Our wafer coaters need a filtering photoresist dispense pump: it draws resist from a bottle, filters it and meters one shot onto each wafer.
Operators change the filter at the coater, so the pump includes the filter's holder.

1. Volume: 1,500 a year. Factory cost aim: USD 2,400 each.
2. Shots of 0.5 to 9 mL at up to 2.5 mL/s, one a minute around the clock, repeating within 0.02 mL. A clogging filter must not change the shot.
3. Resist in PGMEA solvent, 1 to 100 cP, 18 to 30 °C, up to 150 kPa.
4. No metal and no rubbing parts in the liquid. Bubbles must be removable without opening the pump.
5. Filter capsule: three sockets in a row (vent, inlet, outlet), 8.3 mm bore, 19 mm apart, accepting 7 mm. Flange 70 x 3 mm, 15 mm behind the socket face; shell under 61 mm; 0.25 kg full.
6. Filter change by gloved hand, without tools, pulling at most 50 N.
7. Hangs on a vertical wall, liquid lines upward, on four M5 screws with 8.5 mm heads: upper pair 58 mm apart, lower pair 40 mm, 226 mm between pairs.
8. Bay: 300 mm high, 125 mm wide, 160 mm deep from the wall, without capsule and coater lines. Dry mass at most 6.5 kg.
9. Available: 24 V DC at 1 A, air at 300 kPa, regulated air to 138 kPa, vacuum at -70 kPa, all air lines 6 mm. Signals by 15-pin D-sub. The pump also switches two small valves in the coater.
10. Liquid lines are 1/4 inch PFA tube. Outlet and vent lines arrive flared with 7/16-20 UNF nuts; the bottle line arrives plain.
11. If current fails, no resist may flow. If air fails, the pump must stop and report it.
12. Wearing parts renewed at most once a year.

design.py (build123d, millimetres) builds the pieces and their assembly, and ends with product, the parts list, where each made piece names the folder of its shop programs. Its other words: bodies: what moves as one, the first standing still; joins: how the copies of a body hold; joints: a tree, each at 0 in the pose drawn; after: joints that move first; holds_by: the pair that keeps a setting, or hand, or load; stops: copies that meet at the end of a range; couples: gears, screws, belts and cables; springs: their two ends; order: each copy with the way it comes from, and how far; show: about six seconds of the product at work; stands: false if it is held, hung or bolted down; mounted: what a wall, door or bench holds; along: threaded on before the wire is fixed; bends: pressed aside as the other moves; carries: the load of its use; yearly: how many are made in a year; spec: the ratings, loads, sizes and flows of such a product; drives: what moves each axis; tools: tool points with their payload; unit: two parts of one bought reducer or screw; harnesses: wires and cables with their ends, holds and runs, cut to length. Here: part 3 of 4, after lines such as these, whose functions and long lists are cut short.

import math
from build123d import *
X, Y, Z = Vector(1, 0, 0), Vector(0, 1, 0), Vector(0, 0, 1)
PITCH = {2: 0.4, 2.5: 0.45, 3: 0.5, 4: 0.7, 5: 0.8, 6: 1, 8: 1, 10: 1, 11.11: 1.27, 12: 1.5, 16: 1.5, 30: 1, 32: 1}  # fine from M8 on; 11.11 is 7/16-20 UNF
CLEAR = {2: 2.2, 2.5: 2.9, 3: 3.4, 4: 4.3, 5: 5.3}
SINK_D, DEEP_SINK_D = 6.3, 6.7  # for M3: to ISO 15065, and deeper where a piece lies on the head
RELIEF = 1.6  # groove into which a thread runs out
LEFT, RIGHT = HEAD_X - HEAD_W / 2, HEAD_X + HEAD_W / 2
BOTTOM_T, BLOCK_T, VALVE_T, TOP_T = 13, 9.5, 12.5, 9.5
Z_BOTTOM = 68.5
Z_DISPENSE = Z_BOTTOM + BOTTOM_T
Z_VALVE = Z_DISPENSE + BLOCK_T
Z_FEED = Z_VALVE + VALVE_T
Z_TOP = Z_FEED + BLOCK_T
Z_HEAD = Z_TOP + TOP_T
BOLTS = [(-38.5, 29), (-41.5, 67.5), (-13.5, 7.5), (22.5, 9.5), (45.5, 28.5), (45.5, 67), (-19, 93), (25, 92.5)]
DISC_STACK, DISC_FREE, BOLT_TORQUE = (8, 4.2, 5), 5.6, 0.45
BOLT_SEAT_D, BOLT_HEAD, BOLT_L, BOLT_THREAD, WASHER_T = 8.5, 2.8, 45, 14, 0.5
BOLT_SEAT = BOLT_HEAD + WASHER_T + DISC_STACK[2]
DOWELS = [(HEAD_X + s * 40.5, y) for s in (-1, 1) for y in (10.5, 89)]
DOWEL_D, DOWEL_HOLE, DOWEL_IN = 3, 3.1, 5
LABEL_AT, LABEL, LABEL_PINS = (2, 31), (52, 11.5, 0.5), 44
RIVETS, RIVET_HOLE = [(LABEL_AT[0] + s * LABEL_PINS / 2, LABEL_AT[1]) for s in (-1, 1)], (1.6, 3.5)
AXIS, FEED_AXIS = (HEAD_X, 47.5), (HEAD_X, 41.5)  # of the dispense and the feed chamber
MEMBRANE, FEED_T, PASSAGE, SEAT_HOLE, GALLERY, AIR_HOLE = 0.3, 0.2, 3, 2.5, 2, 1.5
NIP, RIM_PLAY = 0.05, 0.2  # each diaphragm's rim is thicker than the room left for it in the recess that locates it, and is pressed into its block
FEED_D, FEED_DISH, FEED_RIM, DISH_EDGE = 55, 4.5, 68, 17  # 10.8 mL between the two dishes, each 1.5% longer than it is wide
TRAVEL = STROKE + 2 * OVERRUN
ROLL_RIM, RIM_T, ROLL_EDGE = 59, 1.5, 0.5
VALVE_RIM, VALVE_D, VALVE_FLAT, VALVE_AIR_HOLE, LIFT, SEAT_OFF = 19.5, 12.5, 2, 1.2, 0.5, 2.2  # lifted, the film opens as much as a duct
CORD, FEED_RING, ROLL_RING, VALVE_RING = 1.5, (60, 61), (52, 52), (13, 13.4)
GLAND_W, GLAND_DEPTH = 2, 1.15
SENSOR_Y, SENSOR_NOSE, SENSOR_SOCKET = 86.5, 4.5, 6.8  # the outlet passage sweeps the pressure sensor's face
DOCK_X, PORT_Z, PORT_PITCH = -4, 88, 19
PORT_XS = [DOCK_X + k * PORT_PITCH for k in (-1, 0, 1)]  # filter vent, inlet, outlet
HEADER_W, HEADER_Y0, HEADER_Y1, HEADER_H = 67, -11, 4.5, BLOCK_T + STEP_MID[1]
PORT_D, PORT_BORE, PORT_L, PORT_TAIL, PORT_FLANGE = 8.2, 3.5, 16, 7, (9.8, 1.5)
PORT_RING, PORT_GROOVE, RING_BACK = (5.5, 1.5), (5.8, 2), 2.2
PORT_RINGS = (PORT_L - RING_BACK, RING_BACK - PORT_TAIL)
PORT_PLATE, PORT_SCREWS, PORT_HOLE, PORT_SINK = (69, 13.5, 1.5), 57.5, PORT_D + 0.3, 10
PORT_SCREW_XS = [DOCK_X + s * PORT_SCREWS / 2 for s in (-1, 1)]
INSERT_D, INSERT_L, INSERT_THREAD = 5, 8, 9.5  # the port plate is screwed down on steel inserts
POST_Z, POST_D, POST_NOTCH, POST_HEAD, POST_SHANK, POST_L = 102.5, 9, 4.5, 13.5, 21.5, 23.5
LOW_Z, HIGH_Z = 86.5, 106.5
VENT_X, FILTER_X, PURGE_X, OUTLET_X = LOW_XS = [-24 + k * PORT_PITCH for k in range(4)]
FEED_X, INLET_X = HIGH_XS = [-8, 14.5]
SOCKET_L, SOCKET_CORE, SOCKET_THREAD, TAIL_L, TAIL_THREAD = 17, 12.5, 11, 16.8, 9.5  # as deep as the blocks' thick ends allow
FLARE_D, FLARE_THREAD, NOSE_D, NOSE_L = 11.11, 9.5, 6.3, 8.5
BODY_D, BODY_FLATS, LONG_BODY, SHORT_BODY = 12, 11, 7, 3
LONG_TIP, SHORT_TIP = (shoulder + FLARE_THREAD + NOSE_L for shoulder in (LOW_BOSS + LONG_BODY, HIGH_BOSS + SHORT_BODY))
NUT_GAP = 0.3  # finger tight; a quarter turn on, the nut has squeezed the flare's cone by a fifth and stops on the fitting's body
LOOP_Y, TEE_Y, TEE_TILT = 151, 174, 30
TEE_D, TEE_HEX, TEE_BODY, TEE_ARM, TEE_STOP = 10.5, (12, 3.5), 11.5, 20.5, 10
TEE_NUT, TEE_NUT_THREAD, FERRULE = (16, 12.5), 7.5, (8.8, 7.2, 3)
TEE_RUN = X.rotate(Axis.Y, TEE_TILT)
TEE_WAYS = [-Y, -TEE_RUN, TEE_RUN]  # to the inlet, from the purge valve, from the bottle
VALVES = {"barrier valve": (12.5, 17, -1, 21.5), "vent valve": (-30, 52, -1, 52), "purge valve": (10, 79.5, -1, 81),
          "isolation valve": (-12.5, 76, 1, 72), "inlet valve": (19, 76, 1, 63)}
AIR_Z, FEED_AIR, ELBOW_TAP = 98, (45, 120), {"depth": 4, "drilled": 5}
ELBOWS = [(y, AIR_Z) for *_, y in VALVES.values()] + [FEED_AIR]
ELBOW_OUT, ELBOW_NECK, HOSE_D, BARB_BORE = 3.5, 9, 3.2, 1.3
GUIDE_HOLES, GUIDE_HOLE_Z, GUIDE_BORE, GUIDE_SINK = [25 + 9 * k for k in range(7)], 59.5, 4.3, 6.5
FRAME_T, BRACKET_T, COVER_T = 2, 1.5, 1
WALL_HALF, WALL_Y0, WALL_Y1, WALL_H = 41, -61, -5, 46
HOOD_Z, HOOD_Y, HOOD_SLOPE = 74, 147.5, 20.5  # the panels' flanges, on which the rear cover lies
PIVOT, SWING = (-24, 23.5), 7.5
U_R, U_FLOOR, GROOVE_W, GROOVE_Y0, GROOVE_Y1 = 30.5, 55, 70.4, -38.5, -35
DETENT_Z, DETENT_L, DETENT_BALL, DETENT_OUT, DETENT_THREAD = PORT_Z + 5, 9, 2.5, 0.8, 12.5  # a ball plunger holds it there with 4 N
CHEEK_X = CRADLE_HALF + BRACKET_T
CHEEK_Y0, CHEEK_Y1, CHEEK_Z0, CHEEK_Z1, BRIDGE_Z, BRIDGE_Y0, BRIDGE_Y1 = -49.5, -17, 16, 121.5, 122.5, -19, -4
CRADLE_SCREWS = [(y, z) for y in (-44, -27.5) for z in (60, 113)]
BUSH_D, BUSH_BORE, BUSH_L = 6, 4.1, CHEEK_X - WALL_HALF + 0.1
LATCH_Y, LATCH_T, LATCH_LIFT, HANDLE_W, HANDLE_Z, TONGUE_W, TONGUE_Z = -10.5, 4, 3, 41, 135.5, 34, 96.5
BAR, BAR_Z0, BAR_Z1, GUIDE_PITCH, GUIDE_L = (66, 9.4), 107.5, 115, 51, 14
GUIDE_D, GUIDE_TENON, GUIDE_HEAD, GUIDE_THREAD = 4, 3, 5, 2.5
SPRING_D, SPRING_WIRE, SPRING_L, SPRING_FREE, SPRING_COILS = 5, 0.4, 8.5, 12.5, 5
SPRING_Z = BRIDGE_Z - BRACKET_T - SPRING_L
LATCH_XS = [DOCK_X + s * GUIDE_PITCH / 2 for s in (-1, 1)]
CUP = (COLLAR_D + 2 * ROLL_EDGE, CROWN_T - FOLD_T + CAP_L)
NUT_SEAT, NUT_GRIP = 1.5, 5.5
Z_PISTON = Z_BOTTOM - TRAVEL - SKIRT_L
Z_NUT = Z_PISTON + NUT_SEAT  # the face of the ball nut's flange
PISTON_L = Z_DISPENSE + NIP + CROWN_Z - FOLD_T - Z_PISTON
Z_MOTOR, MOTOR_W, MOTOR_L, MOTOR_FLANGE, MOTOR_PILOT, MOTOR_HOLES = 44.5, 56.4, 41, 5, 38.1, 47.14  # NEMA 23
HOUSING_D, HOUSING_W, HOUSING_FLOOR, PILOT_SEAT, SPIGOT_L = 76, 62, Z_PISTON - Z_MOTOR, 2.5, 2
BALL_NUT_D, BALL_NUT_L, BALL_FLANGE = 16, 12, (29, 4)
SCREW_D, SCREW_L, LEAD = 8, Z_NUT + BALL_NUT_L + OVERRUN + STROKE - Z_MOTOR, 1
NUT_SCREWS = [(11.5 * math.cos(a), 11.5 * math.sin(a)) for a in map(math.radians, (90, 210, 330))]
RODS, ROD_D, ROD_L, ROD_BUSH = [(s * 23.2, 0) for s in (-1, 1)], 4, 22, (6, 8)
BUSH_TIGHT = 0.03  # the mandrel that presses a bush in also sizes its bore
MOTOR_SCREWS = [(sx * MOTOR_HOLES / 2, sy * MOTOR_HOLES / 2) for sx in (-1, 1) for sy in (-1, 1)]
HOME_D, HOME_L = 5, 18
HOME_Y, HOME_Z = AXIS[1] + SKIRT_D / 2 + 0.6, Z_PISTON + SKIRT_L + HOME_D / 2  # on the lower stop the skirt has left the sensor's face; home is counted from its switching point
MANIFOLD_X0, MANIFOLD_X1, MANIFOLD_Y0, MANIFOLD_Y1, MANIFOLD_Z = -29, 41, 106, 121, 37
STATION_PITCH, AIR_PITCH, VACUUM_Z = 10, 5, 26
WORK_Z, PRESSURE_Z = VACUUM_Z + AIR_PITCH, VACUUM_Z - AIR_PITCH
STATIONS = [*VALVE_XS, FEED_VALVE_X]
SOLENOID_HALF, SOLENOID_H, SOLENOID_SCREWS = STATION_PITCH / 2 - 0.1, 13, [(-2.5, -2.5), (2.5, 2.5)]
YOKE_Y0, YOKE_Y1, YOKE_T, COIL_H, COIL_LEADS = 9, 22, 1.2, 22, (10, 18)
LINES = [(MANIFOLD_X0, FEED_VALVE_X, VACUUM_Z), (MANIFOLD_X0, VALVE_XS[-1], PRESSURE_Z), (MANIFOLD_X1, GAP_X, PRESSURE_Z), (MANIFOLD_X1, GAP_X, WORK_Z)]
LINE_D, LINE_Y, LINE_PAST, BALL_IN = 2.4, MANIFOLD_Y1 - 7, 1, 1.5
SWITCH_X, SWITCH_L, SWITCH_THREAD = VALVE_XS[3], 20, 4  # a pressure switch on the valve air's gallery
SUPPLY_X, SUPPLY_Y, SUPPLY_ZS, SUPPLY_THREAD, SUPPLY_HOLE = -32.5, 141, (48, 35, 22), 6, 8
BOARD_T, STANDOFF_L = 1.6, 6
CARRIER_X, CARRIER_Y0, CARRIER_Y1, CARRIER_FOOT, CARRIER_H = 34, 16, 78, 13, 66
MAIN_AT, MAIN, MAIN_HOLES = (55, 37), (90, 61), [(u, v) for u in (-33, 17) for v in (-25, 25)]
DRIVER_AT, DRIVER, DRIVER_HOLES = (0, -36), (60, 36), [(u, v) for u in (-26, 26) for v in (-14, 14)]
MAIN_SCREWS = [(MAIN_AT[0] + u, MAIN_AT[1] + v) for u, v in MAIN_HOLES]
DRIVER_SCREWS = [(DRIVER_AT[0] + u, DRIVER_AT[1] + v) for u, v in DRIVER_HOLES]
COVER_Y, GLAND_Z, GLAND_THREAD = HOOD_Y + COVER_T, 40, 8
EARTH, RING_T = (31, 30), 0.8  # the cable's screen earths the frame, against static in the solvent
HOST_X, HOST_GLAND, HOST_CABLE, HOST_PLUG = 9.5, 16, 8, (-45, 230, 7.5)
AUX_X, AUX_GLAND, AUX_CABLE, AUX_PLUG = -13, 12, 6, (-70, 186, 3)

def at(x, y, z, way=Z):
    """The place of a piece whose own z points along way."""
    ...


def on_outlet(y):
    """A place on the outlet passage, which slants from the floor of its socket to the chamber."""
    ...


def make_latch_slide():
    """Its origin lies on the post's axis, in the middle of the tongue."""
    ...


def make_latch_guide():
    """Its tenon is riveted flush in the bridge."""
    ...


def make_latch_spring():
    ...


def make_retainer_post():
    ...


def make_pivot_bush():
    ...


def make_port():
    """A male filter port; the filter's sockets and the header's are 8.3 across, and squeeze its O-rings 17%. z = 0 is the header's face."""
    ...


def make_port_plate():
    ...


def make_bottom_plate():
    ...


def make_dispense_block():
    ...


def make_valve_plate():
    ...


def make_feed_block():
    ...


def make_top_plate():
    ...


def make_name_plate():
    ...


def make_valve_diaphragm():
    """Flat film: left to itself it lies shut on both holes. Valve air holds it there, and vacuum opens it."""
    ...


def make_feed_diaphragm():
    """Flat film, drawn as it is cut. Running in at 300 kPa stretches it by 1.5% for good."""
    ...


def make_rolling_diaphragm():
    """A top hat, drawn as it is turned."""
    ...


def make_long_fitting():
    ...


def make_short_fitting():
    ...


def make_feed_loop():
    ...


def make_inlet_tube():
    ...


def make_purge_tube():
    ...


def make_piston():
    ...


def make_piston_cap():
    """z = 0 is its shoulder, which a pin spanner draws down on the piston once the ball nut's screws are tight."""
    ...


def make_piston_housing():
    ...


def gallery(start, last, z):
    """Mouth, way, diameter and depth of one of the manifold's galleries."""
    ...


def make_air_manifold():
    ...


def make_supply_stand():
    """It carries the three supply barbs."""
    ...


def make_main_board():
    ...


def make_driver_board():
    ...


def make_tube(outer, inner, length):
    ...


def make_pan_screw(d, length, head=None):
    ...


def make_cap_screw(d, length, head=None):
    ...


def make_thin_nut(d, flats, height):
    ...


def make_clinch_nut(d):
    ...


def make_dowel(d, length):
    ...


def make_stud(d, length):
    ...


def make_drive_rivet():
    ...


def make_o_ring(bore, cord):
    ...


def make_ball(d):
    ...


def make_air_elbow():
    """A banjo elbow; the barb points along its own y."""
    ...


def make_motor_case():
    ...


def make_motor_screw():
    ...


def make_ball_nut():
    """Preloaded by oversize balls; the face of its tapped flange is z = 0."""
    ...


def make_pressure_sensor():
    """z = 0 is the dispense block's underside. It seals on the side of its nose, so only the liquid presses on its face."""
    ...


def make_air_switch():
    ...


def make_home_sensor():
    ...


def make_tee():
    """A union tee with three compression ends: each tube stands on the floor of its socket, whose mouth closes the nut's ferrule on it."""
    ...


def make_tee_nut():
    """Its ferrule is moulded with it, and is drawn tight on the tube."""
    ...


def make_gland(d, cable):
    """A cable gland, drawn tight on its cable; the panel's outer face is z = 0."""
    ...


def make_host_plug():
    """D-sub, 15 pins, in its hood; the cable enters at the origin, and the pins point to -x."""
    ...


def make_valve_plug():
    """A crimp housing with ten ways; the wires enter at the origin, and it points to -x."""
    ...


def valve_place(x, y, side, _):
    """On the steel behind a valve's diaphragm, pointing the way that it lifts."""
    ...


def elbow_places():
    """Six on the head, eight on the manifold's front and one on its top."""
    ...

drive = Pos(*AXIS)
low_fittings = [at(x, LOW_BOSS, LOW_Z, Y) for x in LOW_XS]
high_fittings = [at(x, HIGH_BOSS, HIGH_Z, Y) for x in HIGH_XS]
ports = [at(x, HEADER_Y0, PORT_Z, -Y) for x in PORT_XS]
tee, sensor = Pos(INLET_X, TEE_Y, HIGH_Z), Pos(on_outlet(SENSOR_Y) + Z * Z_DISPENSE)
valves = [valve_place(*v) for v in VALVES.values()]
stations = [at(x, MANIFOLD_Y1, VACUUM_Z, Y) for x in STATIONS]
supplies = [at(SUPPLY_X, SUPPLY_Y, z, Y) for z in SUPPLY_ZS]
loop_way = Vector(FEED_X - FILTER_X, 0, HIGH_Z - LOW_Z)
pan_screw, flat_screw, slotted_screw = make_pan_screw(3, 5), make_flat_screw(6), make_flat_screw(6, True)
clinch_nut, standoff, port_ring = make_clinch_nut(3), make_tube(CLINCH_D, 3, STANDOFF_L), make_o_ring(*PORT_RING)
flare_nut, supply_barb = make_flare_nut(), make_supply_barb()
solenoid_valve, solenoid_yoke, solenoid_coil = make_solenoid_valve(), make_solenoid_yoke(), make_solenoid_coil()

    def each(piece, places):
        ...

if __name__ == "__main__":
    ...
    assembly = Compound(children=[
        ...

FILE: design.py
        *each(make_pan_screw(4, 8, (7, 2.2)), [at(s * CHEEK_X, y, z, X * s) for s in (-1, 1) for y, z in CRADLE_SCREWS]),  # Cradle screw
        *each(make_pivot_bush(), [at(s * WALL_HALF, *PIVOT, X * s) for s in (-1, 1)]),  # Pivot bush
        *each(make_clinch_nut(4), [at(s * (WALL_HALF - FRAME_T), *PIVOT, X * -s) for s in (-1, 1)]),  # Pivot nut
        *each(make_pan_screw(4, 8), [at(s * (WALL_HALF + BUSH_L), *PIVOT, X * s) for s in (-1, 1)]),  # Pivot screw
        Pos(DOCK_X, LATCH_Y, POST_Z) * make_latch_slide(),  # Latch slide-1
        *each(make_latch_guide(), [at(x, LATCH_Y, BRIDGE_Z, -Z) for x in LATCH_XS]),  # Latch guide
        *each(make_latch_spring(), [Pos(x, LATCH_Y, SPRING_Z) for x in LATCH_XS]),  # Latch spring
        *each(make_pan_screw(GUIDE_THREAD, 6), [at(x, LATCH_Y, BRIDGE_Z - GUIDE_L, -Z) for x in LATCH_XS]),  # Latch screw
        at(DOCK_X, -FRAME_T, POST_Z, -Y) * make_retainer_post(),  # Retainer post-1
        at(DOCK_X, (SINK_D - DEEP_SINK_D) / 2, POST_Z, Y) * flat_screw,  # Post screw-1
        *each(make_port(), ports),  # Port
        *each(port_ring, [p * Pos(0, 0, z) for z in PORT_RINGS for p in ports]),  # Port O-ring
        *each(make_tube(INSERT_D, 2.5, INSERT_L), [at(x, HEADER_Y0, PORT_Z, Y) for x in PORT_SCREW_XS]),  # Thread insert
        ports[1] * make_port_plate(),  # Port plate-1
        *each(make_pan_screw(2.5, 8), [at(x, HEADER_Y0 - PORT_PLATE[2], PORT_Z, -Y) for x in PORT_SCREW_XS]),  # Port plate screw

        Pos(0, 0, Z_BOTTOM) * make_bottom_plate(),  # Bottom plate-1
        Pos(0, 0, Z_DISPENSE) * make_dispense_block(),  # Dispense block-1
        Pos(0, 0, Z_VALVE) * make_valve_plate(),  # Valve plate-1
        Pos(0, 0, Z_FEED) * make_feed_block(),  # Feed block-1
        Pos(0, 0, Z_TOP) * make_top_plate(),  # Top plate-1
        *each(make_tube(*DISC_STACK), [Pos(x, y, Z_HEAD - BOLT_SEAT) for x, y in BOLTS]),  # Disc spring stack
        *each(make_tube(DISC_STACK[0], CLEAR[4], WASHER_T), [Pos(x, y, Z_HEAD - BOLT_HEAD - WASHER_T) for x, y in BOLTS]),  # Head washer
        *each(make_cap_screw(4, BOLT_L, BOLT_HEAD), [Pos(x, y, Z_HEAD - BOLT_HEAD) for x, y in BOLTS]),  # Head bolt
        *each(make_dowel(DOWEL_D, 45), [Pos(x, y, Z_DISPENSE - DOWEL_IN) for x, y in DOWELS]),  # Head dowel
        Pos(*LABEL_AT, Z_HEAD) * make_name_plate(),  # Name plate-1
        *each(make_drive_rivet(), [Pos(x, y, Z_HEAD + LABEL[2]) for x, y in RIVETS]),  # Drive rivet
        *each(make_valve_diaphragm(), [p * Pos(0, 0, -MEMBRANE) for p in valves]),  # Valve diaphragm
        *each(make_o_ring(VALVE_RING[0], CORD), [p * Pos(0, 0, GLAND_DEPTH / 2) for p in valves]),  # Valve O-ring
        Pos(*FEED_AXIS, Z_TOP - FEED_T) * make_feed_diaphragm(),  # Feed diaphragm-1
        Pos(*FEED_AXIS, Z_TOP + GLAND_DEPTH / 2) * make_o_ring(FEED_RING[0], CORD),  # Feed O-ring-1
        Pos(*AXIS, Z_DISPENSE + NIP) * make_rolling_diaphragm(),  # Rolling diaphragm-1
        Pos(*AXIS, Z_DISPENSE + NIP - RIM_T - GLAND_DEPTH / 2) * make_o_ring(ROLL_RING[0], CORD),  # Dispense O-ring-1
        *each(port_ring, [p * Pos(0, 0, PORT_GROOVE[1] / 2 - TAIL_L) for p in low_fittings + high_fittings]),  # Fitting O-ring
        sensor * Pos(0, 0, SENSOR_NOSE - RING_BACK) * port_ring,  # Sensor O-ring-1
        *each(make_long_fitting(), low_fittings),  # Long fitting
        *each(make_short_fitting(), high_fittings),  # Short fitting
        *each(flare_nut, [p * Pos(0, 0, SHORT_BODY + NUT_GAP) for p in high_fittings]),  # Flare nut
        *each(flare_nut, [p * Pos(0, 0, LONG_BODY + NUT_GAP) for p in low_fittings[1:3]]),  # Flare nut
        Plane((FILTER_X, LONG_TIP, LOW_Z), x_dir=loop_way, z_dir=loop_way.cross(Y)).location * make_feed_loop(),  # Feed loop-1
        Pos(INLET_X, SHORT_TIP, HIGH_Z) * make_inlet_tube(),  # Inlet tube-1
        tee * make_purge_tube(),  # Purge tube-1
        tee * make_tee(),  # Tee-1
        *each(make_tee_nut(), [tee * at(*way * (TEE_ARM - TEE_NUT_THREAD), way) for way in TEE_WAYS]),  # Tee nut
        *each(make_air_elbow(), elbow_places()),  # Air elbow
        sensor * make_pressure_sensor(),  # Pressure sensor-1

        Pos(*AXIS, Z_PISTON) * make_piston(),  # Piston-1
        Pos(*AXIS, Z_PISTON + PISTON_L - CUP[1]) * make_piston_cap(),  # Piston cap-1
        Pos(*AXIS, Z_NUT) * make_ball_nut(),  # Ball nut-1
        *each(make_cap_screw(3, 10), [drive * Pos(x, y, Z_NUT + NUT_GRIP) for x, y in NUT_SCREWS]),  # Piston screw
        *each(make_tube(ROD_BUSH[0] + BUSH_TIGHT, ROD_D + 0.05, ROD_BUSH[1]), [drive * Pos(x, y, Z_PISTON) for x, y in RODS]),  # Guide bush

        *each(make_dowel(ROD_D, ROD_L), [drive * Pos(x, y, Z_MOTOR) for x, y in RODS]),  # Guide rod
        Pos(*AXIS, Z_MOTOR) * make_piston_housing(),  # Piston housing-1
        Pos(*AXIS, Z_MOTOR) * make_motor_case(),  # Motor case-1
        Pos(*AXIS, Z_MOTOR) * make_motor_screw(),  # Motor screw-1
        *each(make_tube(7, CLEAR[4], WASHER_T), [drive * at(x, y, Z_MOTOR - MOTOR_FLANGE, -Z) for x, y in MOTOR_SCREWS]),  # Lock washer
        *each(make_cap_screw(4, 35), [drive * at(x, y, Z_MOTOR - MOTOR_FLANGE - WASHER_T, -Z) for x, y in MOTOR_SCREWS]),  # Motor bolt
        at(AXIS[0], HOME_Y, HOME_Z, Y) * make_home_sensor(),  # Home sensor-1
        drive * at(0, HOUSING_W / 2, HOME_Z, Y) * make_thin_nut(HOME_D, 8, 2.7),  # Sensor nut-1

        Location() * make_air_manifold(),  # Air manifold-1
        *each(make_ball(2.5), [Pos(mouth + way * BALL_IN) for mouth, way, *_ in (gallery(*line) for line in LINES)]),  # Gallery ball
        *each(solenoid_valve, stations[:-1]),  # Solenoid valve
        *each(solenoid_yoke, stations[:-1]),  # Solenoid yoke
        *each(solenoid_coil, stations[:-1]),  # Solenoid coil
        stations[-1] * solenoid_valve,  # Feed solenoid valve-1
        stations[-1] * solenoid_yoke,  # Feed solenoid yoke-1
        stations[-1] * solenoid_coil,  # Feed solenoid coil-1
        *each(make_cap_screw(2, 14), [p * Pos(u, v, SOLENOID_H - 2) for p in stations for u, v in SOLENOID_SCREWS]),  # Solenoid screw
        at(SWITCH_X, MANIFOLD_Y0, PRESSURE_Z, -Y) * make_air_switch(),  # Air pressure switch-1
        Location() * make_supply_stand(),  # Supply stand-1
        *each(supply_barb, supplies[::2]),  # Supply barb
        supplies[1] * supply_barb,  # Check valve-1
        *each(make_thin_nut(5, 8, 2.5), [at(SUPPLY_X, SUPPLY_Y - BRACKET_T, z, -Y) for z in SUPPLY_ZS]),  # Supply nut

        at(CARRIER_X + STANDOFF_L, *MAIN_AT, X) * make_main_board(),  # Main board-1
        Pos(*DRIVER_AT, STANDOFF_L) * make_driver_board(),  # Driver board-1
        *each(standoff, [at(CARRIER_X, y, z, X) for y, z in MAIN_SCREWS] + [Pos(x, y) for x, y in DRIVER_SCREWS]),  # Standoff
        *each(pan_screw, [at(CARRIER_X + STANDOFF_L + BOARD_T, y, z, X) for y, z in MAIN_SCREWS]),  # Board screw
        *each(pan_screw, [Pos(x, y, STANDOFF_L + BOARD_T) for x, y in DRIVER_SCREWS]),  # Board screw
        at(HOST_X, COVER_Y, GLAND_Z, Y) * make_gland(HOST_GLAND, HOST_CABLE),  # Host gland-1
        at(HOST_X, HOOD_Y, GLAND_Z, -Y) * make_thin_nut(HOST_GLAND, HOST_GLAND + 3, 3),  # Host gland nut-1
        Pos(HOST_PLUG) * make_host_plug(),  # Host plug-1
        at(AUX_X, COVER_Y, GLAND_Z, Y) * make_gland(AUX_GLAND, AUX_CABLE),  # Valve gland-1
        at(AUX_X, HOOD_Y, GLAND_Z, -Y) * make_thin_nut(AUX_GLAND, AUX_GLAND + 3, 3),  # Valve gland nut-1
        Pos(AUX_PLUG) * make_valve_plug(),  # Valve plug-1
        at(EARTH[0], COVER_Y, EARTH[1], -Y) * make_stud(3, 8),  # Earth stud-1
        at(EARTH[0], HOOD_Y - RING_T, EARTH[1], -Y) * make_tube(5.5, 3.2, WASHER_T),  # Earth washer-1
        at(EARTH[0], HOOD_Y - RING_T - WASHER_T, EARTH[1], -Y) * make_thin_nut(3, 5.5, 2.4),  # Earth nut-1
    ])


def made(name, material, finish, **more):
    return {name: {"folder": name.lower().replace(" ", "_"), "material": material, "finish": finish, **more}}


def thread(d, start, end, male=True, pitch=None):
    """A thread between two points, or two heights on the piece's z."""
    start, end = ([0, 0, p] if isinstance(p, (int, float)) else list(p) for p in (start, end))
    return {"male": male, "d": d, "pitch": pitch or PITCH[d], "from": start, "to": end}


def copies(name, first, last=None):
    return [f"{name}-{k}" for k in (range(first, last + 1) if last else range(1, first + 1))]


def put(names, way=None, travel=30, **more):
    return {"put": [names] if isinstance(names, str) else names, **({"from": list(way), "travel": travel} if way else {}), **more}


def group(name, *steps):
    return {"group": name, "steps": list(steps)}


def resist(source, sink, *valves):
    return {"of": "photoresist in solvent", "bar": 1.72, "in": list(source), "out": list(sink), "open": dict.fromkeys(valves, LIFT), "shut": dict.fromkeys(valves, 0)}


def end(copy, by, point, out, row=X, **more):
    return {"on": copy, "by": by, "at": list(point), "out": list(out), "row": list(row), **more}


def hose(name, after, source, elbow, *way):
    """From a fitting to one of the manifold's elbows."""
    return {"name": f"{name} hose", "after": after, "ends": {"fitting": source, "manifold": elbow_end(elbow)},
            "runs": [["fitting", *way, "manifold"]], "cables": [{"kind": "clear PU hose", "d": HOSE_D, "from": "fitting", "to": "manifold"}]}


def elbow_end(k):
    place = Plane(elbow_places()[k - 1])
    return end(f"Air elbow-{k}", "fitting", place.from_local_coords((0, ELBOW_NECK, ELBOW_OUT)), place.y_dir, place.z_dir)


def head_hose(name, source, hole, elbow, length, *way):
    """From an elbow on the head through the tube guide, and round the rear pillar."""
    (y, z), hole_y = ELBOWS[source - 1], GUIDE_HOLES[hole - 1]
    outside = [*([[LEFT - ELBOW_OUT, y, 92]] if z > AIR_Z else []), [LEFT - 7, hole_y, 71], [LEFT - 1, hole_y, GUIDE_HOLE_Z]]
    return hose(name, "@head", elbow_end(source), elbow, length, *outside, *way)


def supply_hose(name, fitting, k, elbow, *way):
    source = end(fitting, "fitting", (SUPPLY_X, SUPPLY_Y - SUPPLY_THREAD, SUPPLY_ZS[k - 1]), -Y, after=f"Supply nut-{k}")
    return hose(name, "@supply", source, elbow, *way)


def wires(a, b, size, amps, *nets, first=1):
    """Wires of (net, colour) from the pins of a, counted from first, to the pins of b."""
    return [[net, f"{a}.{first + k}", f"{b}.{k + 1}", f"{size} {colour}", amps] for k, (net, colour) in enumerate(nets)]


def coater_cable(name, ref, x, kind, d, plug, outside, inside, size, cores, **earth):
    """From a plug of the main board, through a gland in the rear cover, to the coater. cores: net, pin of the coater's plug, colour, amps."""
    screen = [["PE", "15", "green-yellow", 0]] * len(earth)
    return {"name": f"{name} cable", "after": "@rear cover",
            "ends": {"main": {"board": "Main board-1", "ref": ref, "fitted_in_place": True},
                     "jacket": {"by": "strip", "at": [x, COVER_Y - GLAND_THREAD - 3, GLAND_Z], "along": [0, -1, 0]},
                     "plug": {**plug, "drawn": plug["on"]}, **earth},
            "holds": {"gland": {"by": f"{name} gland-1", "at": [x, COVER_Y + GLAND_THREAD, GLAND_Z], "along": [0, -1, 0]}},
            "runs": [["plug", *outside, "gland", 2 * GLAND_THREAD + 3, "jacket"], ["jacket", *inside, "main"], *[["jacket", 32, ring] for ring in earth]],
            "cables": [{"kind": kind, "d": d, "from": "jacket", "to": "plug",
                        "cores": [[net, str(k), pin, colour, amps] for k, (net, pin, colour, amps) in enumerate([*cores, *screen], 1)]}],
            "wires": [*[[net, f"main.{k}", f"jacket.{k}", f"{size} {colour}", amps] for k, (net, _, colour, amps) in enumerate(cores, 1)],
                      *[["PE", f"jacket.{len(cores) + 1}", f"{ring}.1", "AWG22 green-yellow"] for ring in earth]]}


STEEL, BRUSHED, WHITE, PTFE_WHITE, MILKY = "stainless steel 304", "stainless steel", "#eef1ee plastic", "#f1f3fa plastic", "#e2e8ec plastic"
MOTOR = "NEMA 23 stepper motor with ball screw 8 x 1 and preloaded nut, greased for life, 24 V 1 A 10 W, 0.4 N m"
SOLENOID = "3/2 solenoid valve 10 mm, normally {}, base mounted with gasket, air and vacuum, coil with leads, 24 V 0.5 W"
SOLENOID_PARTS = {"valve": ("#e6dfc3 plastic", 5), "yoke": ("nickel", 4), "coil": ("black plastic", 5)}
SOLENOIDS = [[*copies(f"Solenoid {part}", 5), f"Feed solenoid {part}-1"] for part in SOLENOID_PARTS]
FITTINGS = copies("Long fitting", 4) + copies("Short fitting", 2)
BOTTLE = Vector(INLET_X, TEE_Y, HIGH_Z) + TEE_RUN * (TEE_ARM - 1)
FILTER_VENT, FILTER_IN, FILTER_OUT = [(x, HEADER_Y0 - PORT_L + 1, PORT_Z) for x in PORT_XS]
GLANDS = [("Host", HOST_GLAND), ("Valve", AUX_GLAND)]
PAN = {"bought": "ISO7045 M3x5", "finish": BRUSHED}
FLAT = {"bought": "ISO 7046 countersunk screw M3x6 A2", "material": STEEL, "finish": BRUSHED, "threads": [thread(3, -1.65, -6)]}
FFKM = {"material": "rubber FFKM", "finish": "black rubber"}
FKM = {"material": "rubber FKM", "finish": "black rubber"}
PFA = {"material": "PFA", "finish": MILKY}
NICKEL = {"material": "brass C360", "finish": "nickel"}

product = {
    "name": "Photoresist dispense pump",
    "yearly": 1500,
    "pieces": {
        **made("Base", STEEL, BRUSHED),
        **made("Bulkhead", STEEL, BRUSHED),
        **made("Left panel", STEEL, BRUSHED),
        **made("Right panel", STEEL, BRUSHED),
        **made("Rear cover", STEEL, BRUSHED),
        **made("Front cover", STEEL, BRUSHED),
        **made("Board carrier", STEEL, BRUSHED),
        **made("Tube guide", "UHMW-PE", WHITE),
        **made("Pillar", "stainless steel 303", BRUSHED),
        **made("Swing bracket", STEEL, BRUSHED),
        **made("Tie bar", STEEL, BRUSHED),
        **made("Cradle", "UHMW-PE", WHITE),
        **made("Latch slide", "UHMW-PE", WHITE),
        **made("Latch guide", STEEL, BRUSHED, set=True),
        **made("Latch spring", STEEL, BRUSHED),
        **made("Retainer post", "stainless steel 303", BRUSHED),
        **made("Pivot bush", "phosphor bronze", "bronze"),
        **made("Port", "PTFE", PTFE_WHITE),
        **made("Port plate", STEEL, BRUSHED),
        **made("Bottom plate", STEEL, BRUSHED),
        **made("Dispense block", "PTFE", PTFE_WHITE),
        **made("Valve plate", STEEL, BRUSHED),
        **made("Feed block", "PTFE", PTFE_WHITE),
        **made("Top plate", STEEL, BRUSHED),
        **made("Name plate", STEEL, BRUSHED),
        **made("Valve diaphragm", "PTFE", PTFE_WHITE, flexible=True),
        **made("Feed diaphragm", "PTFE", PTFE_WHITE, flexible=True),
        **made("Rolling diaphragm", "PTFE", PTFE_WHITE, flexible=True),
        **made("Long fitting", "PFA", MILKY),
        **made("Short fitting", "PFA", MILKY),
        **made("Flare nut", "PFA", WHITE),
        **made("Feed loop", "PFA", MILKY, set=True),
        **made("Inlet tube", "PFA", MILKY, set=True),
        **made("Purge tube", "PFA", MILKY, set=True),
        **made("Piston", "stainless steel 303", BRUSHED),
        **made("Piston cap", "stainless steel 303", BRUSHED),
        **made("Piston housing", "aluminium 6061-T6", "black anodised aluminium"),
        **made("Air manifold", "aluminium 6061-T6", "black anodised aluminium"),
        **made("Supply stand", STEEL, BRUSHED),
        **made("Main board", "FR4", "green plastic"),
        **made("Driver board", "FR4", "green plastic"),
        "Tee": {"bought": "PFA compression union tee for 1/4 inch tube", **PFA,
                "threads": [thread(FLARE_D, way * (TEE_BODY + RELIEF), way * TEE_ARM) for way in TEE_WAYS]},
        "Tee nut": {"bought": "PFA compression nut with integral ferrule for 1/4 inch tube", **PFA, "threads": [thread(FLARE_D, 0, TEE_NUT_THREAD, False)]},
        "Motor case": {"bought": MOTOR, "finish": "black paint", "grams": 490},
        "Motor screw": {"bought": MOTOR, "material": "stainless steel 440C", "finish": BRUSHED, "grams": 25},
        "Ball nut": {"bought": MOTOR, "material": "stainless steel 440C", "finish": BRUSHED, "grams": 32,
                     "threads": [thread(3, (x, y, 0), (x, y, -BALL_FLANGE[1]), False) for x, y in NUT_SCREWS]},
        "Guide bush": {"bought": "sintered bronze bush 4 x 6 x 8", "material": "sintered bronze", "finish": "bronze"},
        "Home sensor": {"bought": "inductive sensor M5 x 18, range 1.5, 24 V, NPN open collector", "finish": BRUSHED, "grams": 2.5, "threads": [thread(HOME_D, 0, HOME_L, pitch=0.5)]},
        "Pressure sensor": {"bought": "pressure sensor 400 kPa 5 V, flush face on a PTFE nose with side seal, M10 x 1", "material": "stainless steel 316L", "finish": BRUSHED, "grams": 18,
                            "threads": [thread(10, -BOTTOM_T, -3)]},
        **{f"{name} {part}": {"bought": SOLENOID.format(rest), "finish": finish, "grams": grams}
           for name, rest in (("Solenoid", "open"), ("Feed solenoid", "closed")) for part, (finish, grams) in SOLENOID_PARTS.items()},
        "Air pressure switch": {"bought": "miniature pressure switch M5 with gasket and leads, closes above 250 kPa, 24 V 0.1 A", **NICKEL, "grams": 8,
                                "threads": [thread(5, 0, -SWITCH_THREAD)]},
        "Air elbow": {"bought": "banjo elbow M3 with barb for 3.2 mm tube", **NICKEL, "threads": [thread(3, 0, -3)]},
        "Supply barb": {"bought": "bulkhead barb fitting M5, 6 mm to 3.2 mm tube", **NICKEL, "threads": [thread(5, 0, -SUPPLY_THREAD)]},
        "Check valve": {"bought": "bulkhead check valve M5 with barbs, 6 mm to 3.2 mm tube", **NICKEL, "threads": [thread(5, 0, -SUPPLY_THREAD)]},
        "Ball plunger": {"bought": "ball plunger M4 x 9 with thread lock, stainless, 8.5 to 14 N", "material": STEEL, "finish": BRUSHED, "threads": [thread(4, 0, -DETENT_L)]},
        "Thread insert": {"bought": "screw-in thread insert M2.5 in M5 x 8, stainless", "material": "stainless steel 303", "finish": BRUSHED,
                          "threads": [thread(INSERT_D, 0, INSERT_L), thread(2.5, 0, INSERT_L, False)]},
        **{f"{name} gland": {"bought": f"cable gland M{d} x 1.5, nylon", "material": "PA6", "finish": "black plastic", "threads": [thread(d, 0, -GLAND_THREAD)]}
           for name, d in GLANDS},
        **{f"{name} gland nut": {"bought": f"gland lock nut M{d} x 1.5", **NICKEL, "threads": [thread(d, 0, 3, False)]} for name, d in GLANDS},
        "Host plug": {"bought": "D-sub plug, 15 pins, with hood", "finish": "#dedccb plastic", "grams": 22},
        "Valve plug": {"bought": "crimp plug, 10 ways at 2.5", "finish": "#f2efe2 plastic", "grams": 2},
        "Grommet": {"bought": "rubber grommet 16 x 19 x 2", "material": "rubber EPDM", "finish": "black rubber"},
        **dict.fromkeys(("Port O-ring", "Fitting O-ring", "Sensor O-ring"), {"bought": "ORING {}x{}".format(*PORT_RING), **FFKM}),
        "Valve O-ring": {"bought": f"ORING {VALVE_RING[0]}x{CORD}", **FKM},
        "Feed O-ring": {"bought": f"ORING {FEED_RING[0]}x{CORD}", **FKM},
        "Dispense O-ring": {"bought": f"ORING {ROLL_RING[0]}x{CORD}", **FKM},
        "Panel screw": PAN, "Cover screw": PAN, "Board screw": PAN,
        "Base screw": FLAT, "Wall screw": FLAT, "Post screw": FLAT,
        "Bulkhead screw": {**FLAT, "bought": "ISO 2009 slotted countersunk screw M3x6 A2"},
        "Cradle screw": {"bought": "low pan head screw M4x8 A2, cross recess", "material": STEEL, "finish": BRUSHED, "threads": [thread(4, 0, -8)]},
        "Disc spring stack": {"bought": f"twelve disc springs DIN 2093 A8, four packs of three, {DISC_FREE} free", "material": "stainless spring steel 301", "finish": BRUSHED},
        "Head washer": {"bought": "ISO 7092 small washer M4 A2", "material": STEEL, "finish": BRUSHED},
        "Head bolt": {"bought": f"DIN 6912 low head socket screw M4x{BOLT_L} A2, greased, tightened to {BOLT_TORQUE} N m", "material": STEEL, "finish": BRUSHED,
                      "threads": [thread(4, BOLT_THREAD - BOLT_L, -BOLT_L)]},
        "Lock washer": {"bought": "ribbed safety washer M4, 7 across, A2", "material": STEEL, "finish": BRUSHED},
        "Earth washer": {"bought": "ribbed safety washer M3, 5.5 across, A2", "material": STEEL, "finish": BRUSHED},
        "Drive rivet": {"bought": "ISO 8746 round head grooved pin 1.6 x 3 A2", "material": STEEL, "finish": BRUSHED},
        **{name: {"bought": standard, "finish": BRUSHED} for name, standard in {
            "Tube guide screw": "ISO7045 M3x8", "Pivot screw": "ISO7045 M4x8", "Port plate screw": "ISO7045 M2.5x8",
            "Motor bolt": "ISO4762 M4x35", "Piston screw": "ISO4762 M3x10", "Supply nut": "ISO4035 M5", "Solenoid screw": "ISO4762 M2x14",
            "Head dowel": "ISO2338 3x45", "Guide rod": f"ISO2338 {ROD_D}x{ROD_L}", "Gallery ball": "BALL 2.5", "Clinch nut": "CLINCH M3",
            "Latch screw": "ISO7045 M2.5x6", "Earth stud": "STUD M3x8", "Earth nut": "ISO4032 M3", "Sensor nut": "ISO4035 M5x0.5",
            "Pivot nut": "CLINCH M4", "Standoff": f"STANDOFF M3x{STANDOFF_L}"}.items()},
    },
    "bodies": {
        "frame": ["Base-1"],
        "dock": ["Swing bracket-1", "Tie bar-1", "Cradle-1", "Ball plunger-1", *copies("Cradle screw", 8),
                 *copies("Latch guide", 2), *copies("Latch screw", 2), *copies("Latch spring", 2)],
        "latch": ["Latch slide-1"],
        "piston": ["Piston-1", "Piston cap-1", "Rolling diaphragm-1", "Ball nut-1", *copies("Piston screw", 3), *copies("Guide bush", 2)],
        "screw": ["Motor screw-1"],
        "feed": ["Feed diaphragm-1"],
        **{name: [f"Valve diaphragm-{k}"] for k, name in enumerate(VALVES, 1)},
    },
    # The screws of piston, post, latch guides and pivots are set with threadlocker, which stands in no join
    "joins": [
        # The nuts, standoffs and stud are self-clinching, in a hardened grade for stainless sheet
        *[[nut, sheet, "press"] for nut, sheet in zip(copies("Clinch nut", 10), ["Left panel-1", "Right panel-1"] * 2
                                                      + ["Front cover-1"] * 2 + ["Supply stand-1"] * 2 + ["Board carrier-1"] * 2)],
        ["Earth stud-1", "Rear cover-1", "press"],
        *[[copy, "Board carrier-1", "press"] for copy in copies("Standoff", 4)],
        *[[copy, "Base-1", "press"] for copy in copies("Standoff", 5, 8) + copies("Pivot nut", 2)],
        ["Tie bar-1", "Swing bracket-1", "weld"],  # TIG from behind: at each end along cheek and bridge, as far as the heel
        *[[copy, "Swing bracket-1", "stake"] for copy in copies("Latch guide", 2)],
        *[[copy, "Bottom plate-1", "press"] for copy in copies("Head dowel", 4)],
        *[[copy, "Top plate-1", "press"] for copy in copies("Drive rivet", 2)],
        *[[copy, "Piston-1", "press"] for copy in copies("Guide bush", 2)],
        *[[copy, "Piston housing-1", "press"] for copy in copies("Guide rod", 2)],
        *[[copy, "Air manifold-1", "press"] for copy in copies("Gallery ball", 4)],
    ],
    "joints": [
        {"name": "dock", "type": "hinge", "on": "frame", "moves": "dock", "at": [0, *PIVOT], "axis": [1, 0, 0], "range": [0, SWING],
         "after": {"latch": LATCH_LIFT}, "holds_by": ["Latch slide-1", "Retainer post-1"]},
        {"name": "latch", "type": "slide", "on": "dock", "moves": "latch", "at": [DOCK_X, LATCH_Y, BAR_Z1], "axis": [0, 0, 1], "range": [0, LATCH_LIFT]},
        {"name": "dispense", "type": "slide", "on": "frame", "moves": "piston", "at": [*AXIS, Z_PISTON], "axis": [0, 0, 1], "range": [0, TRAVEL]},
        {"name": "screw", "type": "hinge", "on": "frame", "moves": "screw", "at": [*AXIS, Z_MOTOR], "axis": [0, 0, 1]},
        {"name": "feed", "type": "slide", "on": "frame", "moves": "feed", "at": [*FEED_AXIS, Z_TOP], "axis": [0, 0, -1], "range": [-FEED_DISH, FEED_DISH],
         "holds_by": "load"},  # the slack film floats between air and liquid
        *[{"name": name, "type": "slide", "on": "frame", "moves": name, "at": list(valve_place(*valve).position), "axis": [0, 0, -valve[2]], "range": [0, LIFT]}
          for name, valve in VALVES.items()],
    ],
    "stops": [
        {"joint": "dock", "at": SWING, "between": ["Latch slide-1", "Retainer post-1"]},
        {"joint": "latch", "at": 0, "between": ["Latch slide-1", "Latch screw-1"]},
        {"joint": "latch", "at": LATCH_LIFT, "between": ["Latch slide-1", "Swing bracket-1"]},
        {"joint": "dispense", "at": 0, "between": ["Piston-1", "Piston housing-1"]},
        {"joint": "dispense", "at": TRAVEL, "between": ["Piston-1", "Bottom plate-1"]},
        {"joint": "feed", "at": -FEED_DISH, "between": ["Feed diaphragm-1", "Top plate-1"]},
        {"joint": "feed", "at": FEED_DISH, "between": ["Feed diaphragm-1", "Feed block-1"]},
    ],
    "couples": [{"follows": "screw", "drive": "dispense", "ratio": -360 / LEAD, "between": ["Motor screw-1", "Ball nut-1"], "unit": True}],
    "bends": [["Rolling diaphragm-1", "Dispense block-1"], ["Rolling diaphragm-1", "Bottom plate-1"], ["Feed diaphragm-1", "Feed block-1"],
              ["Feed diaphragm-1", "Top plate-1"], *[[copy, "Valve plate-1"] for copy in copies("Valve diaphragm", 5)]],
    "springs": [{"copy": f"Latch spring-{k}", "from": ["latch", [x, LATCH_Y, SPRING_Z]], "to": ["dock", [x, LATCH_Y, SPRING_Z + SPRING_L]]}
                for k, x in enumerate(LATCH_XS, 1)],
    "drives": [
        # At the driver's 0.5 A the running motor gives 0.15 N m; less 0.02 for the nut's preload, at an efficiency of 0.9, that is 730 N
        # 172 kPa and the fold take 270 N, and 420 N are asked of the drive. Between strokes half the current holds the screw, and hardly warms the resist
        {"joint": "dispense", "by": ["Motor case-1", "Motor screw-1"], "rated": 560, "peak": 730, "speed": 2.2, "brake": False},
        # 138 kPa of feed air on 2380 mm2, 172 at most
        {"joint": "feed", "by": ["Top plate-1", "Feed diaphragm-1"], "rated": 325, "peak": 405, "speed": 1.2},
        # 300 kPa of valve air, 350 at most, on the half of the film that its rim doesn't carry
        *[{"joint": name, "by": ["Valve plate-1", f"Valve diaphragm-{k}"], "rated": 18, "peak": 21, "speed": 40} for k, name in enumerate(VALVES, 1)],
    ],
    "carries": [{"on": ["Cradle-1"], "newtons": 30, "way": [0, -1, 0]}],  # 172 kPa on the three ports
    "stands": False, "mounted": ["Base-1"],  # four M5 screws in its slots and keyholes hold it in the coater's cabinet
    "tools": [{"on": "Cradle-1", "at": [DOCK_X, GROOVE_Y0, PORT_Z], "payload_kg": 0.25}],  # a full filter capsule
    # Supply: 24 V DC, 1 A, from the coater, whose stop button cuts it; by the Host cable to J1 and the 1.5 A fuse of the main board
    # The same cable brings the serial line, trigger and ready signals (isolated, on a common of their own) and earth
    # Motor, 0.5 A a phase: J2 of the driver board, harness Motor; the driver board hangs on J4 of the main board, harness Driver
    # Six solenoid valves, 24 V 21 mA: J2, harness Solenoids. The coater's outlet and suck-back valves: J6, Valve cable
    # Pressure sensor, 5 V: J3, harness Pressure. Home sensor, 24 V: J7, harness Home
    # Rear barbs from the top: vacuum -70 kPa, valve air 300 kPa, feed air 14 to 138 kPa
    # Without current the valve air shuts all five liquid valves, and the feed air is off. If the valve air fails, the check valve holds it;
    # under 250 kPa, while the valves are still tight, the pressure switch (J2, harness Solenoids) opens: that cuts the feed stage's solenoid,
    # disables the motor's driver and drops the coater's ready signal by hardware, and the controller reads it and reports it on the serial line
    "harnesses": [
        supply_hose("Vacuum", "Supply barb-1", 1, 15, 39),
        supply_hose("Valve air", "Check valve-1", 2, 13, 55, [-33, 107, 25]),
        supply_hose("Feed air", "Supply barb-2", 3, 14, 89, [-32, 106, 13], [-6, 102, 12]),
        head_hose("Barrier", 1, 1, 7, 130, [-37, 45, 46], [-41, 85, 45]),
        head_hose("Vent", 2, 4, 8, 107, [-35, 68, 47], [-35, 90, 46]),
        head_hose("Inlet", 5, 5, 9, 109, [-34, 75, 50], [-31, 93, 48]),
        head_hose("Isolation", 4, 6, 10, 113, [-34, 82, 53], [-28, 97, 52], [-14, 103, 49]),
        head_hose("Purge", 3, 7, 11, 118, [-35, 88, 54], [-24, 103, 55], [-6, 104, 52]),
        head_hose("Feed", 6, 3, 12, 178, [-33, 59, 57], [-32, 80, 61], [-24, 97, 61], [0, 100, 56]),
        {"name": "Motor", "after": "@head",
         "ends": {"board": {"board": "Driver board-1", "ref": "J2"}, "motor": end("Motor case-1", "lead", (AXIS[0], AXIS[1] - 30, Z_MOTOR - MOTOR_L + 8), -Y, pitch=2)},
         "runs": [["board", 65, [-2, -17, 29], [9, -1, 20], "motor"]],
         "wires": wires("board", "motor", "AWG24", 1, ("B2", "blue"), ("B1", "red"), ("A1", "black"), ("A2", "green"))},
        {"name": "Driver", "after": "@head",
         "ends": {"main": {"board": "Main board-1", "ref": "J4"}, "driver": {"board": "Driver board-1", "ref": "J1"}},
         "runs": [["main", 145, [46, 24, 19], [46, 20, 34], [46, 19, 50], [45, 10, 57], [39, 5, 48], [27, 5, 32], [15, -1, 23], [13, -15, 27], "driver"]],
         "wires": wires("main", "driver", "AWG26", 0.5, ("VP", "red"), ("GND", "black"), ("FAULT", "pink"), ("STEP", "white"), ("DIR", "green"), ("ENABLE", "blue"))},
        # The sensors' leads lie in service loops on the board, so that the head can be lifted before they are unplugged
        {"name": "Pressure", "after": "@head",
         "ends": {"main": {"board": "Main board-1", "ref": "J3"}, "sensor": end("Pressure sensor-1", "lead", on_outlet(SENSOR_Y) + Z * (Z_BOTTOM - 12), -Z, pitch=1.2)},
         "runs": [["main", 150, [45, 52, 46], [46, 48, 33], [47, 56, 22], [48.5, 70, 20], [48.5, 86, 28], [48.5, 102, 37], [42, 112, 38], [33, 101, 42], "sensor"]],
         "wires": wires("main", "sensor", "AWG28", 0.01, ("+5V", "pink"), ("PRESSURE", "white"), ("GND", "green"))},
        {"name": "Home", "after": "@head",
         "ends": {"main": {"board": "Main board-1", "ref": "J7"}, "sensor": end("Home sensor-1", "lead", (AXIS[0], HOME_Y + HOME_L, HOME_Z), Y, pitch=1.2)},
         "runs": [["main", 150, [45, 60, 23], [46, 54, 34], [48, 60, 45], [48.5, 74, 50], [48.5, 90, 58], [48.5, 104, 64], [38, 113, 66], [14, 108, 63], "sensor"]],
         "wires": wires("main", "sensor", "AWG28", 0.01, ("VP", "pink"), ("HOME", "grey"), ("GND", "green"))},
        {"name": "Solenoids", "after": "@main board",
         "ends": {"main": {"board": "Main board-1", "ref": "J2"},
                  **{f"valve{k}": end(copy, "lead", (x, MANIFOLD_Y1 + COIL_LEADS[1], VACUUM_Z - COIL_LEADS[0]), Z, pitch=3)
                     for k, (copy, x) in enumerate(zip(SOLENOIDS[-1], STATIONS), 1)},
                  "switch": end("Air pressure switch-1", "lead", (SWITCH_X, MANIFOLD_Y0 - SWITCH_L + 3, PRESSURE_Z + 5), Z, pitch=1.2)},
         "holds": {"fork": {"at": [22, 117, 48], "along": [-1, 0, 0]}, "fan": {"at": [-2, 126, 58], "along": [0, 0.6, -0.8]}},
         "runs": [["main", 36, [41, 116, 50], "fork"], ["fork", 45, [2, 114, 54], [-3, 118, 63], "fan"], ["fork", 50, [12, 108, 44], [8, 94, 38], "switch"],
                  *[["fan", length, f"valve{k}"] for k, length in enumerate((55, 50, 50, 50, 55, 65), 1)]],
         "wires": [*[wire for k in range(1, 6) for wire in wires("main", f"valve{k}", "AWG26", 0.03, ("VP", "white"), (f"SOL{k}", "white"), first=2 * k - 1)],
                   *wires("main", "valve6", "AWG26", 0.03, ("AIR", "white"), ("SOL6", "white"), first=11),
                   *wires("main", "switch", "AWG28", 0.03, ("VP", "pink"), ("AIR", "pink"), first=13)]},
        coater_cable("Host", "J1", HOST_X, "8x0.22 screened cable, grey", HOST_CABLE, end("Host plug-1", "D-sub 15", HOST_PLUG, X, Y),
                     [112], [70, [20, 124, 41], [38, 122, 41], [46, 116, 32]], "AWG24",
                     [("+24V", "1", "red", 1), ("GND", "9", "black", 1), ("TRIG", "3", "yellow", 0.01), ("READY", "4", "white", 0.01), ("COM", "11", "blue", 0.02),
                      ("A", "7", "green", 0.05), ("B", "14", "grey", 0.05)],
                     earth=end("Earth stud-1", "ring M3", (EARTH[0], HOOD_Y, EARTH[1]), Z, -Y)),
        coater_cable("Valve", "J6", AUX_X, "4x0.14 cable, grey", AUX_CABLE, end("Valve plug-1", "JST XH 10", AUX_PLUG, X, Y),
                     [100, [-28, 194, 22]], [115, [-6, 124, 42], [20, 127, 46], [42, 127, 43], [47, 122, 24]], "AWG26",
                     [("VP", "1", "red", 0.03), ("OUTLET", "2", "brown", 0.03), ("VP", "3", "red", 0.03), ("SUCK", "4", "white", 0.03)]),
    ],
    "order": [
        put("Base-1"),
        put(copies("Standoff", 5, 8), -Z), put("Pivot nut-1", X, 10), put("Pivot nut-2", -X, 10),
        put("Driver board-1", Z, 60),
        put(copies("Board screw", 5, 8), Z),
        group("air valves",
              put("Air manifold-1"), put(copies("Gallery ball", 2), -X), put(copies("Gallery ball", 3, 4), X),
              *[put(list(unit), Y) for unit in zip(*SOLENOIDS)], put(copies("Solenoid screw", 12), Y), put("Air pressure switch-1", -Y),
              *[put(copy, -Y) for copy in copies("Air elbow", 7, 14)], put("Air elbow-15", Z)),
        put("@air valves", Z),
        put(copies("Base screw", 5, 6), -Z),
        group("supply",
              put("Supply stand-1"), put(copies("Clinch nut", 7, 8), Z, 10), put([*copies("Supply barb", 2), "Check valve-1"], Y), put(copies("Supply nut", 3), -Y)),
        put("@supply", Y, 70),
        put(copies("Base screw", 7, 8), -Z),
        group("piston", put("Piston-1"), put(copies("Guide bush", 2), -Z)),
        group("drive",
              put("Piston housing-1"), put(copies("Guide rod", 2), Z), put(["Motor case-1", "Motor screw-1", "Ball nut-1"], -Z, 40),
              put("@piston", Z), put(copies("Piston screw", 3), Z), put("Piston cap-1", Z), put("Home sensor-1", Y), put("Sensor nut-1", Y)),
        group("sensor", put("Pressure sensor-1"), put("Sensor O-ring-1", Z)),
        *[group(f"fitting {k}", put(copy), put(f"Fitting O-ring-{k}", -Y)) for k, copy in enumerate(FITTINGS, 1)],
        group("top plate", put("Top plate-1"), put("Name plate-1", Z), put(copies("Drive rivet", 2), Z), put("Feed O-ring-1", -Z)),
        group("valve plate", put("Valve plate-1"), put(copies("Valve O-ring", 3), -Z), put(copies("Valve O-ring", 4, 5), Z)),
        # Built upside down on two pins, so that both films lie in their recesses; then held shut, turned over and slid from the pins onto the dowels
        group("feed stage", put("Feed block-1"), put(copies("Valve diaphragm", 4, 5), -Z), put("@valve plate", -Z)),
        group("bulkhead", put("Bulkhead-1"), put("Retainer post-1", -Y), put("Post screw-1", Y), put("Grommet-1", -Y)),
        *[group(f"port {k}", put(f"Port-{k}"), put(f"Port O-ring-{k}", -Y), put(f"Port O-ring-{k + 3}", Y)) for k in (1, 2, 3)],
        group("loop", put(["Flare nut-1", "Flare nut-3"]), put("Feed loop-1", Y, 40)),  # each tube goes through its flare nuts before it is flared
        group("inlet tube", put("Flare nut-2"), put("Inlet tube-1", Y), put("Tee nut-1", Y)),
        group("purge tube", put("Flare nut-4"), put("Purge tube-1", Y), put("Tee nut-2", -TEE_WAYS[1])),
        group("tee", put("Tee-1"), put("@purge tube", TEE_WAYS[1]), put("@inlet tube", TEE_WAYS[0]), put("Tee nut-3", TEE_WAYS[2])),
